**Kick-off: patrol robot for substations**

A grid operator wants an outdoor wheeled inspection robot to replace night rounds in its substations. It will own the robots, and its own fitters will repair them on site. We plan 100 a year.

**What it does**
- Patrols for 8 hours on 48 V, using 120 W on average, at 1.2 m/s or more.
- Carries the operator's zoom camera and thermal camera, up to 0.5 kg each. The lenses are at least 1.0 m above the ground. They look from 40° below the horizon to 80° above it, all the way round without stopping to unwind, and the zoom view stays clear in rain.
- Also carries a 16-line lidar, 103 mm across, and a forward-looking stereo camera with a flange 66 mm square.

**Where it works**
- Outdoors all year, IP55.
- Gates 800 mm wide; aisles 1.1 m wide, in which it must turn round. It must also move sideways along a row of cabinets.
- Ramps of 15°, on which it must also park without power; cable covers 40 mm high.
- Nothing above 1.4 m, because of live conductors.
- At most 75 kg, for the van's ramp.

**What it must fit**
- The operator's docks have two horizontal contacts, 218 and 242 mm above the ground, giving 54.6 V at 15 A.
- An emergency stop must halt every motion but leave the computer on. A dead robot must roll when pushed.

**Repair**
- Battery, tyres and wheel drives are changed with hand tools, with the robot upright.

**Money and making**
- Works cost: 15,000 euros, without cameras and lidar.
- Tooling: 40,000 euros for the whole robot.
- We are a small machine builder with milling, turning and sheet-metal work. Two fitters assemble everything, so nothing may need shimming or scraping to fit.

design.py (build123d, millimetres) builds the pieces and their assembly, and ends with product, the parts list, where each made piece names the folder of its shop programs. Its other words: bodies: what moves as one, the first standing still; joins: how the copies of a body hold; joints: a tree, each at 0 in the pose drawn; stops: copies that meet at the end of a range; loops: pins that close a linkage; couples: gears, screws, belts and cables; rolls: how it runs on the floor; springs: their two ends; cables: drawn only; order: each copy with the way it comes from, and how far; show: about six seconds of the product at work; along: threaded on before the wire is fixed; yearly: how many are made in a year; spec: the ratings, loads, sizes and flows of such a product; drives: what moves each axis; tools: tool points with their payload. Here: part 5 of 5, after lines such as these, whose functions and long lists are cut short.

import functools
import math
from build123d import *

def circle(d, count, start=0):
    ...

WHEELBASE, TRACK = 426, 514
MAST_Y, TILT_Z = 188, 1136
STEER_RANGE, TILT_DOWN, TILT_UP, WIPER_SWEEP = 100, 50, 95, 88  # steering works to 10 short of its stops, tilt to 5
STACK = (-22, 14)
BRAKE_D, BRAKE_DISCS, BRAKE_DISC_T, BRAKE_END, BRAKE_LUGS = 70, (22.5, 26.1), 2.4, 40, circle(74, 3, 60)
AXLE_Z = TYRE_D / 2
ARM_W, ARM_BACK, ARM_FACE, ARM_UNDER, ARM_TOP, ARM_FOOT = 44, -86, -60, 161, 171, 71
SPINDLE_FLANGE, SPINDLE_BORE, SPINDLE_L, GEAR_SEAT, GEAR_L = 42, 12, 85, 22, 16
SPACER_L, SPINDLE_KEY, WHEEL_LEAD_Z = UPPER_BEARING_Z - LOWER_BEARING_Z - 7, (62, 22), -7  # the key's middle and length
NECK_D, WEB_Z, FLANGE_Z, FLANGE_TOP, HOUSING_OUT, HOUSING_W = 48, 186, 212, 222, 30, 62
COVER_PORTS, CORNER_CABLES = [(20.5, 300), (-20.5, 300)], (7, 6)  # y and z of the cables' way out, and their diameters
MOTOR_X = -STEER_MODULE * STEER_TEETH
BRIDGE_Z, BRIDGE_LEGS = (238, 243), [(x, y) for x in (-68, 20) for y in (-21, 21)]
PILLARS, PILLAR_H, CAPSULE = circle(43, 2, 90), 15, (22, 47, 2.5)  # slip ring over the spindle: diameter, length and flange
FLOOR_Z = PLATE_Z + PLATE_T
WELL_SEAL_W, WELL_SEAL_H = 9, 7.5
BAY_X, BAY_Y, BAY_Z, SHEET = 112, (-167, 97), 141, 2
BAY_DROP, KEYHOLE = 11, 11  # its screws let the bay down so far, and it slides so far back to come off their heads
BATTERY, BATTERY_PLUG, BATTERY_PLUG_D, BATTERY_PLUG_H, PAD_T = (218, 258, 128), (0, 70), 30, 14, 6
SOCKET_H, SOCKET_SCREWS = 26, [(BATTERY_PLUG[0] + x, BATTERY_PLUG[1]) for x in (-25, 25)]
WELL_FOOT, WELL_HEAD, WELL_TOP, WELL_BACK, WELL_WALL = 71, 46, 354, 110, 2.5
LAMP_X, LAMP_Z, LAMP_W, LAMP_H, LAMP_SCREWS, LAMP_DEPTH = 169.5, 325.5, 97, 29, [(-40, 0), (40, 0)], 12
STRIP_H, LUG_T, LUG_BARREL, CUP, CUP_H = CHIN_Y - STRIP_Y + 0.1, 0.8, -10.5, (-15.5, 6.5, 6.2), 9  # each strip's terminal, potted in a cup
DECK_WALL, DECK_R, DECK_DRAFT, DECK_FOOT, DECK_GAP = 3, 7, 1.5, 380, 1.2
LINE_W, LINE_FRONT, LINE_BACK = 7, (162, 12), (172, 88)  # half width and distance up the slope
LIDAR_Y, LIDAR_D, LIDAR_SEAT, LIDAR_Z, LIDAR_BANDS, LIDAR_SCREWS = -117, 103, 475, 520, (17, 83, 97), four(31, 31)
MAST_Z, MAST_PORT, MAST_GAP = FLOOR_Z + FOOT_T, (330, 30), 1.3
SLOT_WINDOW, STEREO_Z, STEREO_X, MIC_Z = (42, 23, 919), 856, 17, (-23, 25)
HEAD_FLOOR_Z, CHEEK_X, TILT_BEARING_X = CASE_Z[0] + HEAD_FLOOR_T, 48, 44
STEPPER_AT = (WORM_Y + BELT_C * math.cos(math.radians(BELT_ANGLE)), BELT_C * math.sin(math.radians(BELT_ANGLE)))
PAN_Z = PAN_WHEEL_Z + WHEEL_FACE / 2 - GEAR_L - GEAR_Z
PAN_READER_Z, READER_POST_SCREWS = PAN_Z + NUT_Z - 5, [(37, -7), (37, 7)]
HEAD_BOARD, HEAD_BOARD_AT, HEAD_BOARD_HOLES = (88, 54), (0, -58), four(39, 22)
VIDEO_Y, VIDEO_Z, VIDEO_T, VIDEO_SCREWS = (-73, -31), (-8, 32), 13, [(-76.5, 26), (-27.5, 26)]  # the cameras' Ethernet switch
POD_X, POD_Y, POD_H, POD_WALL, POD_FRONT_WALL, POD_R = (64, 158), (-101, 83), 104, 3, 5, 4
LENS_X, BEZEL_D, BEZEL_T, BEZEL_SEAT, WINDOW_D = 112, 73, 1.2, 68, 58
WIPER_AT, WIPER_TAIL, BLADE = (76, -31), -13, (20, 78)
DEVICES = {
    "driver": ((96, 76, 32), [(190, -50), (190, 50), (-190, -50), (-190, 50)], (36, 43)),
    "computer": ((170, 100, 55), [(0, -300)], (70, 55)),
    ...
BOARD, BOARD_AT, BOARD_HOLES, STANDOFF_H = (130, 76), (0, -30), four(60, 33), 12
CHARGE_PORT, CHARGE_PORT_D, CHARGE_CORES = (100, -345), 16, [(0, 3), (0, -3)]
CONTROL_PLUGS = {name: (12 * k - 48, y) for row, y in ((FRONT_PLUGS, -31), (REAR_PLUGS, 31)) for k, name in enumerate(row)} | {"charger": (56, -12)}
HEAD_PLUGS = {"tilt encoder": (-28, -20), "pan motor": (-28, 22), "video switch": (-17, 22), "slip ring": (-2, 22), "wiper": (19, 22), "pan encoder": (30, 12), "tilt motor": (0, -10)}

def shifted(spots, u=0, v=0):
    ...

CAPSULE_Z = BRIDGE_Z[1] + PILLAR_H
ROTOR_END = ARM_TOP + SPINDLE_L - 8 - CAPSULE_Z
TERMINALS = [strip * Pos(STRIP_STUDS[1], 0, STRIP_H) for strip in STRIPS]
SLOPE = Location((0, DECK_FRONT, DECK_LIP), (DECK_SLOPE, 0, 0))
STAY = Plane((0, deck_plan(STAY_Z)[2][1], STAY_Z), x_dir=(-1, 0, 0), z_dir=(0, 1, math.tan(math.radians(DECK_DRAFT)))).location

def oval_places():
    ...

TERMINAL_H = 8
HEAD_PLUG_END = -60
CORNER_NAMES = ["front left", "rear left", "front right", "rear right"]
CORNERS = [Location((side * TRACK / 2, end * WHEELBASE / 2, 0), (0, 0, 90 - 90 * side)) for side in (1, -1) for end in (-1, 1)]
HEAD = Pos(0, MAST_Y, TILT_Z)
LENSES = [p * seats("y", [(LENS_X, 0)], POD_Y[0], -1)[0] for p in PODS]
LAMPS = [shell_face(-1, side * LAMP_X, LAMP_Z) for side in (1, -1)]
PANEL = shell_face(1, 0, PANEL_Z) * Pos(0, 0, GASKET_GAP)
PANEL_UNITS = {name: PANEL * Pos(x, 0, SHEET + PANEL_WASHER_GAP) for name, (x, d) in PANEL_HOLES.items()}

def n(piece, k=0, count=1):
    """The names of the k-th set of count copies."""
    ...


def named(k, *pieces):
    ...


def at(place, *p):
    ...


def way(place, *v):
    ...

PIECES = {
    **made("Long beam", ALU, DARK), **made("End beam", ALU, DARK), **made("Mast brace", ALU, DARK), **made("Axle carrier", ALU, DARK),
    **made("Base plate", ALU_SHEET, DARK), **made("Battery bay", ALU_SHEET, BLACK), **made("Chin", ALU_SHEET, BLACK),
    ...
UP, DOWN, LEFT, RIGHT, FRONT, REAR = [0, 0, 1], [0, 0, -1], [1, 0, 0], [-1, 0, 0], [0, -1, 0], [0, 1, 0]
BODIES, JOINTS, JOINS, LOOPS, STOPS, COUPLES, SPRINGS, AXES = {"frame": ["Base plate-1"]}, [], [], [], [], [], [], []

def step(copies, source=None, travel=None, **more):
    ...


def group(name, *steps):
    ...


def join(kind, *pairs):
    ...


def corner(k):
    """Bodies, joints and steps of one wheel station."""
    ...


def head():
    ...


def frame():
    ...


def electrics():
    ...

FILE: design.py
def bodywork():
    behind, outside = way(PANEL, 0, 0, -1), way(PANEL, 0, 0, 1)
    lamp_back, under = way(LAMPS[0], 0, 0, -1), way(SLOPE, 0, 0, -1)
    join("glue", *((p, "Shell-1") for p in n("Wheel well", 0, 4) + n("Lamp lens", 0, 2) + n("Shell bracket", 0, 8)), *((p, "Deck-1") for p in n("Deck cleat", 0, 6) + n("Sonar", 0, 6) + named(0, "Lidar tray", "LED strip", "Stay block")),
         ("Light guide-1", "LED strip-1"), ("Panel frame-1", "Shell-1"), ("Panel gasket-1", "Service panel-1"), ("Sensor gasket-1", "Mast-1"), ("Deck seal-1", "Deck-1"), ("Deck seal-1", "Shell-1"),
         *((p, "Sensor panel-1") for p in named(0, ("Stereo window", 2), ("Microphone membrane", 2), "Ranger window")))
    join("press", *(named(k, "Shell nut", "Shell bracket") for k in range(8)), *(named(k, "Deck insert", "Deck cleat") for k in range(6)),
         *((nut, "Panel frame-1") for nut in n("Panel screw nut", 0, 4)), *((insert, "Sensor panel-1") for insert in n("Sensor panel insert", 0, 4)))
    return [
        *(group(f"cleat {k + 1}", step(f"Deck cleat-{k + 1}"), step(f"Deck insert-{k + 1}", DOWN, 10)) for k in range(6)),
        *(group(f"bracket {k + 1}", step(f"Shell bracket-{k + 1}"), step(f"Shell nut-{k + 1}", UP, 6)) for k in range(8)),
        *(group(f"lamp {k + 1}", step(f"Lamp lens-{k + 1}"), step(f"Lamp board-{k + 1}", lamp_back, 10), step(n("Lamp screw", k, 2), lamp_back, 10)) for k in range(2)),
        group("deck", step("Deck-1"), step("Lidar tray-1", DOWN, 130), step("LED strip-1", under, 20), step("Light guide-1", way(SLOPE, 0, 0, 1), 10),
              *(step(f"@cleat {k + 1}", DOWN, 30) for k in range(6)), *(step(f"Sonar-{k + 1}", way(p, 0, 0, 1), 20) for k, p in enumerate(oval_places())),
              step("Stay block-1", DOWN, 30), step("Stay gasket-1", way(STAY, 0, 0, 1), 10), step(named(0, "Stay plunger", "Stay plunger pin"), way(STAY, 0, 0, 1), 45), step("Stay nut-1", way(STAY, 0, 0, -1), 12)),
        group("service panel", step("Service panel-1"), step(named(0, ("Button gasket", 3), "Socket gasket"), outside, 10),
              step(named(0, "Stop button", "Stop button head"), outside, 50), step(named(0, "Main switch", "Charge socket", "Release switch"), outside, 50),
              step(named(0, ("Button nut", 3), "Socket nut"), behind, 50), step(named(0, "Stop button contacts", "Main switch contacts", "Release switch contacts"), behind, 10), step("Panel gasket-1", behind, 55)),
        group("panel frame", step("Panel frame-1"), step(n("Panel screw nut", 0, 4), behind, 6)),
        group("bodywork", step("Shell-1"), step("@deck", UP, 30), step(n("Deck screw", 0, 6), DOWN, 12), step("Deck seal-1", in_place="poured"), step(n("Wheel well", 0, 4), DOWN, 170),
              *(step(f"@bracket {k + 1}", DOWN, 150) for k in range(8)), *(step(f"@lamp {k + 1}", lamp_back, 20) for k in range(2)),
              step("@panel frame", behind, 10), step("@service panel", outside, 55), step(n("Panel screw", 0, 4), outside, 15)),
        # For service, the stay's knob gets a quarter turn, eight screws come out, and the bodywork slides 290 up the mast, where the plunger springs into its bush and holds it.
        # That bares boards, fuses, drivers and steering covers. With the head unplugged and the sensor panel off, it lifts right off.
        step("@bodywork", UP, 780), step(n("Shell washer", 0, 8), DOWN, 200), step(n("Shell screw", 0, 8), DOWN, 200),
    ]


def battery():
    """With the robot on its wheels and the bodywork on, the bay is let down on its screws, unhooked, set on the floor and drawn out between the wheels."""
    way_out = [[0, 0, -BAY_DROP], [0, KEYHOLE, 0], [0, 0, BAY_DROP + 1 - BAY_Z], [0, -sum(BAY_Y) / 2 - KEYHOLE, 0], [TRACK, 0, 0]]
    return [group("battery", step("Battery bay-1"), step("Battery-1", UP, 120), step("Battery pad-1", UP, 20)), step("@battery", path=way_out), step(n("Bay screw", 0, 4), DOWN, 55)]


ORDER = frame() + [s for k in range(4) for s in corner(k)] + electrics() + bodywork() + head() + [
    step("@head", UP, 60), step(n("Cleat screw", 0, 2), REAR, 15), step(n("Cleat screw", 1, 2), RIGHT, 15),
    group("sensor panel", step("Sensor panel-1"), step(named(0, ("Stereo window", 2), ("Microphone membrane", 2), "Ranger window"), FRONT, 10),
          step(named(0, "Stereo camera", "Ranger"), REAR, 15), step(n("Sensor screw", 0, 6), REAR, 10), step(n("Sensor panel insert", 0, 4), REAR, 10)),
    step("Sensor gasket-1", FRONT, 10), step("@sensor panel", FRONT, 130), step(n("Sensor panel screw", 0, 4), REAR, 12),
] + battery()


def steer(*angles):
    return {f"{name} steering": angle for name, angle in zip(CORNER_NAMES, angles)}


SPIN = round(math.degrees(math.atan2(WHEELBASE, TRACK)))


def cable(d, *legs, finish="black rubber"):
    """A cable through corners, which are rounded at over three diameters. A body's name holds for the corners after it."""
    corners, body = [], "frame"
    for leg in legs:
        if isinstance(leg, str):
            body = leg
        else:
            corners.append((body, Vector(*leg)))
    runs = [(b - a).normalized() for (_, a), (_, b) in zip(corners, corners[1:])]
    points = [(*corners[0], runs[0])]
    for (body, p), before, after in zip(corners[1:], runs, runs[1:]):
        leg = 3.05 * d * math.tan(math.radians(before.get_angle(after)) / 2)
        points += [(body, p - before * leg, before), (body, p + after * leg, after)]
    points.append((*corners[-1], runs[-1]))
    points = [p for p, on in zip(points, points[1:]) if (on[1] - p[1]).length > 1.5 or p is points[0]] + points[-1:]
    return {"d": d, "finish": finish, "through": [[body, [round(v, 2) for v in p], [round(v, 3) for v in run]] for body, p, run in points]}


def terminal(kind, k, u):
    (w, d, h), places, _ = DEVICES[kind]
    return places[k][0] + u * (w >= d), places[k][1] + u * (w < d), FLOOR_Z + h + TERMINAL_H


def plug(name):
    return *shifted([CONTROL_PLUGS[name]], *BOARD_AT)[0], FLOOR_Z + STANDOFF_H + 1.6


def drop(z, end, *via):
    """At a height over the corners given, then down to a terminal."""
    return [(*p, z) for p in (*via, end[:2])] + [end]


def arch(z, start, end, *via):
    return [start, (*start[:2], z), *drop(z, end, *via)]


def corner_cables(k):
    c, name, side, end = CORNERS[k], CORNER_NAMES[k], 1 - 2 * (k // 2), 2 * (k % 2) - 1
    on = lambda *points: [at(c, *p) for p in points]
    lane, high, back, (thick, thin) = HOUSING_W / 2 - 7.2, COVER_PORTS[0][1], WELL_BACK - TRACK / 2, CORNER_CABLES
    winding, plug_z, outlet = STACK[0] - 3.6, ARM_TOP + WHEEL_LEAD_Z, circle(CAPSULE[0], 1, 135)[0]

    def to_driver(y, u, d):
        """Out of the cover, in a bow that gives slack for the suspension, under the well's back wall and up to the driver."""
        spot, z, low = at(c, back - 21, y, 0), 352 if y * side * end > 0 else 343, FLOOR_Z + WELL_SEAL_H + d / 2
        return [*on((-52, math.copysign(lane, y), high), (-70, y, high), (-88, y, high), (-112, y + math.copysign(28, y), high - 4)), "frame", *on((back + 11, y, low), (back - 21, y, low)),
                (*spot[:2], z), *drop(z, terminal("driver", k, side * u), (spot[0], end * (u + 90)))]

    return [
        cable(thick, f"{name} fork", *on((winding, 0, AXLE_Z + 24), (winding, 0, AXLE_Z), (-91, 0, AXLE_Z), (-50, 0, plug_z), (-12, 0, plug_z))),
        cable(thick, f"{name} fork", *on((0, 0, ARM_TOP + 20), (0, 0, CAPSULE_Z + ROTOR_END))),
        cable(thick, f"{name} upright", *on((*outlet, high), (-lane, lane, high)), *to_driver(COVER_PORTS[0][0], 14, thick)),
        cable(thin, f"{name} upright", *on((MOTOR_X + 18, 1 - lane, 276), (MOTOR_X + 18, 1 - lane, high)), *to_driver(COVER_PORTS[1][0], 28, thin)),
        cable(2, f"{name} upright", *on((24, -4, BRIDGE_Z[1] + 5), (24, -4, 268), (4, -17, 268), (MOTOR_X + 22, -19, 268))),
        cable(2, f"{name} fork", *on((STACK[0], 0, AXLE_Z + 23), (BRAKE_DISCS[0] - 2.5, 0, AXLE_Z + 23))),
    ]


def head_cables():
    on = lambda *points: [at(HEAD, *p) for p in points]
    socket = lambda name: (*shifted([HEAD_PLUGS[name]], *HEAD_BOARD_AT)[0], HEAD_FLOOR_Z + STANDOFF_H + 1.6)
    rise = lambda name, z: [socket(name), (*socket(name)[:2], z)]
    port = lambda k: (7 - CHEEK_X, VIDEO_Y[1] - 5 - 9 * k, VIDEO_Z[0])
    rotor = lambda x: (x, 0, PAN_Z + SPINDLE_L + 4)

    def into_pod(start, x, z, *end):
        """Under the tilt shaft, round a loop behind it and in through its slot."""
        return ["head", *on(start, (*start[:2], -25), (x, -14, -25), (x, 38, -25), (x, 38, z)), "pods", *on((x, 18, z), (x, 0, z), *end)]

    return [
        cable(8, *on((0, 0, PAN_Z - 0.5), (0, 0, PAN_Z + SPINDLE_L - 22))),
        cable(3, "head", *on(*arch(-29.5, rotor(1.6), socket("slip ring")))),
        cable(3, "head", *on(*arch(-29.5, rotor(-1.6), port(2), (-12, -30)))),
        cable(3, "head", *on(*arch(-52, socket("video switch"), port(3)))),
        cable(3, "head", *on(*rise("pan motor", -45), (-28, -20, -45), (-28, 22, -45), (-8, 26, -45), (-8, STEPPER_AT[0] - 21.15, -45))),
        cable(3, "head", *on(socket("tilt motor"), (*socket("tilt motor")[:2], -20))),
        cable(2, "head", *on(*arch(-34, socket("pan encoder"), (22, 0, PAN_READER_Z + 5)))),
        cable(2, "head", *on(*rise("tilt encoder", 22), (-30, 0, 22), (5 - TILT_BEARING_X, 0, 22))),
        cable(4, *into_pod(port(1), 0, 1.6, (LENS_X, 0, 1.6), (LENS_X, -13, 1.6))),
        cable(4, *into_pod(port(0), -5, 0, (-LENS_X, 0, 0), (-LENS_X, -18, 0))),
        cable(2, *into_pod(socket("wiper"), 6, -2, (94, 0, -2), (94, 0, -20), (80, -18, -27), (80, -56, -27), (WIPER_AT[0], -65, WIPER_AT[1]), (WIPER_AT[0], POD_Y[0] + 30, WIPER_AT[1]))),
    ]

def body_cables():
    pack, rear = lambda u, v: (BATTERY_PLUG[0] + u, BATTERY_PLUG[1] + v, FLOOR_Z + SOCKET_H), lambda unit, *p: at(PANEL_UNITS[unit], *p)
    driver, fuse, relay = lambda k, u: terminal("driver", k, u if k < 2 else -u), lambda u: terminal("fuses", 0, u), lambda u: terminal("safety", 0, u)
    ovals, head_plug = oval_places(), TILT_Z + PAN_Z + HEAD_PLUG_END

    def up_mast(x, z, *end):
        return [(x, MAST_Y - 95, z), (x, MAST_Y - 70, MAST_PORT[0] + (z - 366) / 3), (x, MAST_Y - 30, MAST_PORT[0] + (z - 366) / 3), (x, MAST_Y - 30, 420), *end]

    to_head = lambda x, y: [(x, MAST_Y + y, 800), (x, MAST_Y + y, head_plug)]
    power = [
        cable(8, *arch(353, pack(-10, -3), fuse(41)), finish="red rubber"), cable(8, *arch(343, pack(-3, -12), fuse(31))),
        cable(8, *arch(372, fuse(21), terminal("contactor", 0, -13)), finish="red rubber"), cable(8, *arch(383, terminal("contactor", 0, 13), fuse(11)), finish="red rubber"),
        cable(7, *arch(340, fuse(2), driver(1, -36), (80, -24))), cable(7, *arch(340, fuse(-6), driver(0, -36), (80, -34))),
        cable(7, *arch(352, fuse(-14), driver(3, -36), (-140, -20))), cable(7, *arch(340, fuse(-22), driver(2, -36))),
        cable(5, *arch(345, fuse(-42), terminal("converter", 0, -20), (-79, -110))), cable(4, *arch(332, terminal("converter", 0, 20), terminal("converter", 1, -22))),
        cable(3, rear("switch", 0, 0, -45), rear("switch", 0, 0, -60), *drop(316, pack(3, 11), (75, 275), (75, 112))),
    ]
    charging = [
        *(cable(5, lug, (lug[0], CHARGE_PORT[1] + u, lug[2]), (CHARGE_PORT[0], CHARGE_PORT[1] + u, lug[2]), (CHARGE_PORT[0], CHARGE_PORT[1] + u, top), *drop(top, terminal("diode", 0, v)), finish=finish)
          for lug, (_, u), top, v, finish in zip((at(p, LUG_BARREL, 0, CUP_H - 2) for p in TERMINALS), CHARGE_CORES, (330, 338), (-20, -12), ("black rubber", "red rubber"))),
        cable(7, *arch(392, fuse(-32), (0, 0, 0), (-100, -228), (98, -228))[:-2], *drop(366, terminal("diode", 0, -2), (130, -300))),
        cable(7, rear("socket", 0, 0, -20), rear("socket", 0, 0, -52), *drop(373, terminal("diode", 0, 9), (-32, 292), (122, 292), (122, -250))),
        cable(3, *arch(365, terminal("diode", 0, 20), plug("charger"), (132, -240), (132, -70))), cable(3, *arch(322, pack(11, -2), plug("battery"))),
    ]
    supplies = [
        cable(3, *arch(347, terminal("converter", 0, -10), plug("supply"), (-65, -10))), cable(5, *arch(368, terminal("converter", 0, 0), relay(-28), (-30, -175), (-30, -20))),
        cable(4, *arch(358, terminal("converter", 1, -13), terminal("computer", 0, 42))), cable(3, *arch(362, terminal("converter", 1, 22), terminal("radio", 0, -30), (106, -170), (106, 300))),
        cable(3, *arch(336, terminal("radio", 0, -20), terminal("switch", 0, 34), (120, 268), (-100, 268))),
        cable(3, terminal("converter", 1, -4), (51, -200, 440), (4, LIDAR_Y - 60, 440), (4, LIDAR_Y, 440), (4, LIDAR_Y, LIDAR_Z - 14)),
    ]
    stop = [
        cable(4, rear("stop", 0, 0, -47), rear("stop", 0, 0, -70), *drop(366, relay(28), (68, 285))),
        cable(3, *arch(358, relay(-21), plug("safety"))), cable(3, *arch(392, relay(0), (-56, 47, FLOOR_Z + DEVICES["contactor"][0][2]))),
        cable(5, *arch(366, relay(14), (15, 66, 0))[:-1], *up_mast(15, 366, *to_head(3.2, -2))),
        cable(4, *arch(382, relay(7), driver(1, -26))), cable(4, *arch(398, relay(-7), driver(3, -26), (0, 22), (-120, 22))), *(cable(4, *arch(342, driver(k + 1, -18), driver(k, -18))) for k in (0, 2)),
        cable(4, *arch(382, relay(-14), terminal("reserve", 0, -20))),
        cable(4, rear("release", 0, 0, -45), rear("release", 0, 0, -62), *drop(356, terminal("reserve", 0, 20), (-70, 305), (78, 280), (78, 112), (110, 80))),
    ]
    network = [
        cable(5, *arch(386, terminal("computer", 0, -70), terminal("switch", 0, -10), (-120, -250), (-120, 280))), cable(5, *arch(342, terminal("switch", 0, 22), terminal("radio", 0, -8), (-100, 290), (110, 290))),
        cable(4, terminal("computer", 0, -4), (-4, -300, 370), (-4, -240, 370), (-4, -240, 430), (-4, LIDAR_Y, 430), (-4, LIDAR_Y, LIDAR_Z - 14)),
        cable(4, *arch(374, terminal("switch", 0, 0), (-8, 70, 0), (-100, 290), (-100, 93))[:-1], *up_mast(-8, 374, *to_head(-3.2, -2))),
        cable(4, *arch(382, terminal("switch", 0, 10), (-16, 70, 0), (-90, 300), (-90, 84))[:-1], *up_mast(-16, 382, (-16, MAST_Y - 42, 760), (-16, MAST_Y - 42, STEREO_Z - 30))),
        cable(3, (0, MAST_Y - 44, STEREO_Z + 30), (0, MAST_Y - 44, SLOT_WINDOW[2] - 9)),
        cable(3, *arch(352, terminal("computer", 0, -12), plug("computer"))), cable(3, *arch(326, terminal("inertial", 0, 0), plug("inertial"))),
        cable(3, plug("head"), (*plug("head")[:2], 352), (0, 50, 352), *up_mast(0, 352, *to_head(0, 3.5))),
        cable(3, *arch(329, plug("left drivers"), driver(1, -10), (60, -9), (120, 0))), cable(3, *arch(329, plug("right drivers"), driver(3, -10), (-120, 26))),
        *(cable(3, *arch(329, driver(k + 1, -2), driver(k, -2))) for k in (0, 2)),
    ]
    runs = [[at(p, 0, 0, -LAMP_DEPTH - 1.6), at(p, 0, 0, -30), *drop(374, plug(f"lamp {k + 1}"), (p.position.X * 0.6, -320), (plug(f"lamp {k + 1}")[0], -250))] for k, p in enumerate(LAMPS)]
    runs.append([at(SLOPE, 12, LINE_FRONT[1] + 5.5, -DECK_WALL - 1.5), at(SLOPE, 12, 24, -DECK_WALL - 1.5), *drop(415, plug("light bar"), (12, -300))])
    lamps = [cable(1.5, *((x + u, y, z) for x, y, z in run), finish=finish) for run in runs for u, finish in ((-1, "red rubber"), (1, "black rubber"))]
    sonars = [cable(2.5, at(p, 0, 0, -13), at(p, 0, 0, -20), *drop(z, plug(f"sonar {k + 1}"), *[(math.copysign(x, p.position.X), y) for x, y in via]))
              for k, (p, z, via) in enumerate(zip(ovals, (416, 416, 422, 428, 422, 428), [[(121, -324), (121, -80)]] * 2 + [[(140, -250), (100, -40)], [(140, 240)]] * 2))]
    return power + charging + supplies + stop + network + lamps + sonars


# Rails. 48 V, 25 Ah pack, 90 A peak, which the key switch turns on at its protection board; its socket feeds the fuse block beside it, in 16 mm2 cores. Every lead that leaves the block has its own fuse.
#   48 V switched, 76 A peak for some seconds, 28 A rated: 80 A fuse, contactor, and a 25 A fuse for each driver, which takes 19 A peak in its own 2 x 2.5 mm2.
#   48 V steady, 6 A: 10 A fuse, 2 x 1 mm2, to both converters; a blown drive fuse leaves computer and radio on.
#   24 V, 6 A: converter 1; control board (lamps, light bar, 5 V for sonars and inertial unit), the head's logic and cameras, the reserve battery's charger, and the safety relay, whose three contacts switch:
#     the contactor's coil, 0.2 A; the brakes' supply, 2 A, to the drivers; the head's motor rail, 2 A, through the head plug and two ways of the slip ring.
#   12 V, 12 A: converter 2; computer, radio, network switch and lidar. The mast's sensors are fed over their Ethernet lead.
#   Charging, 54.6 V 15 A: nose strips (4 mm2 a pole) or rear socket (2 x 2.5 mm2), each through a fuse and diode of its own, so the strips are dead off the dock; 2 x 2.5 mm2 to a 20 A fuse at the pack.
#     The module tells the control board which input is live, and no drive runs while the socket is; the pack reports its voltage, current and charge over CAN.
# Each driver works one corner. Channel 1, 14 A peak and 5 A rated: hub motor, with Halls, encoder and brake, in a 7 mm cable of 3 x 1 and 9 x 0.14 mm2, by a slip ring over the spindle and a plug under it; nothing twists.
#   Channel 2, 5 A peak: steering servo, with its ring encoder, in a 6 mm cable of 3 x 0.5 and 10 x 0.08 mm2. The brake's lead passes the stator; its output gives 24 V to open it, then 12 V.
# Head board: a 4 A driver chip for each stepper, set to 1.7 A, and 12 V for the wiper, all on the motor rail; an input for each ring encoder; 12 V for the video switch, which feeds both cameras through the tilt shaft.
# RS-232 joins computer and control board; CAN joins that, pack, drivers and head board; Ethernet joins computer, lidar, radio, stereo camera and, through the slip ring, the video switch.
# Board plugs, so that no lead fits a socket with unlike pins: JST XH for the control board's supply, RS-232 and the steppers; ZH for the programmer and the safety relay's and charging module's signals; PH for the rest
# The bodywork's leads have 300 to spare for service, and the mast's 100; that is not drawn
# Stop button, two channels, to the safety relay: it cuts the supply of all eleven drives and of the brakes, which close. The control board only reads it.
# Release switch: while its key is held, it opens the stop circuit and puts the reserve battery on the drivers' release inputs, so that a dead or stopped robot can be pushed for 20 minutes.
#   Let go, it springs back and the brakes close; the controller starts no drive until the operator starts it afresh.
CABLES = [c for k in range(4) for c in corner_cables(k)] + body_cables() + head_cables()

product = {
    "name": "Outdoor wheeled inspection robot",
    "yearly": 100,
    "pieces": PIECES, "bodies": BODIES, "joins": JOINS, "joints": JOINTS, "loops": LOOPS, "stops": STOPS, "couples": COUPLES, "springs": SPRINGS, "drives": AXES, "cables": CABLES, "order": ORDER,
    "rolls": {"along": FRONT, "wheels": [[f"{name} wheel", f"Tyre-{k + 1}"] for k, name in enumerate(CORNER_NAMES)]},
    "tools": [{"on": "Left pod-1", "at": at(LENSES[0], 0, 0, 0), "payload_kg": 0.5}],
    "show": [
        {"move": {"roll": 400}, "seconds": 1.5},
        {"move": {"pan": 70, "tilt": 45}, "seconds": 1.2},
        {"move": {"pan": -70, "tilt": -30, "wiper": WIPER_SWEEP}, "seconds": 1.5},
        {"move": {**steer(90, 90, 90, 90), "pan": 0, "tilt": 0, "wiper": 0}, "seconds": 1},
        {"move": steer(-SPIN, SPIN, SPIN, -SPIN), "seconds": 1},
        {"move": steer(0, 0, 0, 0), "seconds": 0.6},
    ],
    "spec": {"grams": 60000, "size": [616, 836, 1198], "volts": 48, "watts": 120, "ip": 55, "run_hours": 8},
}
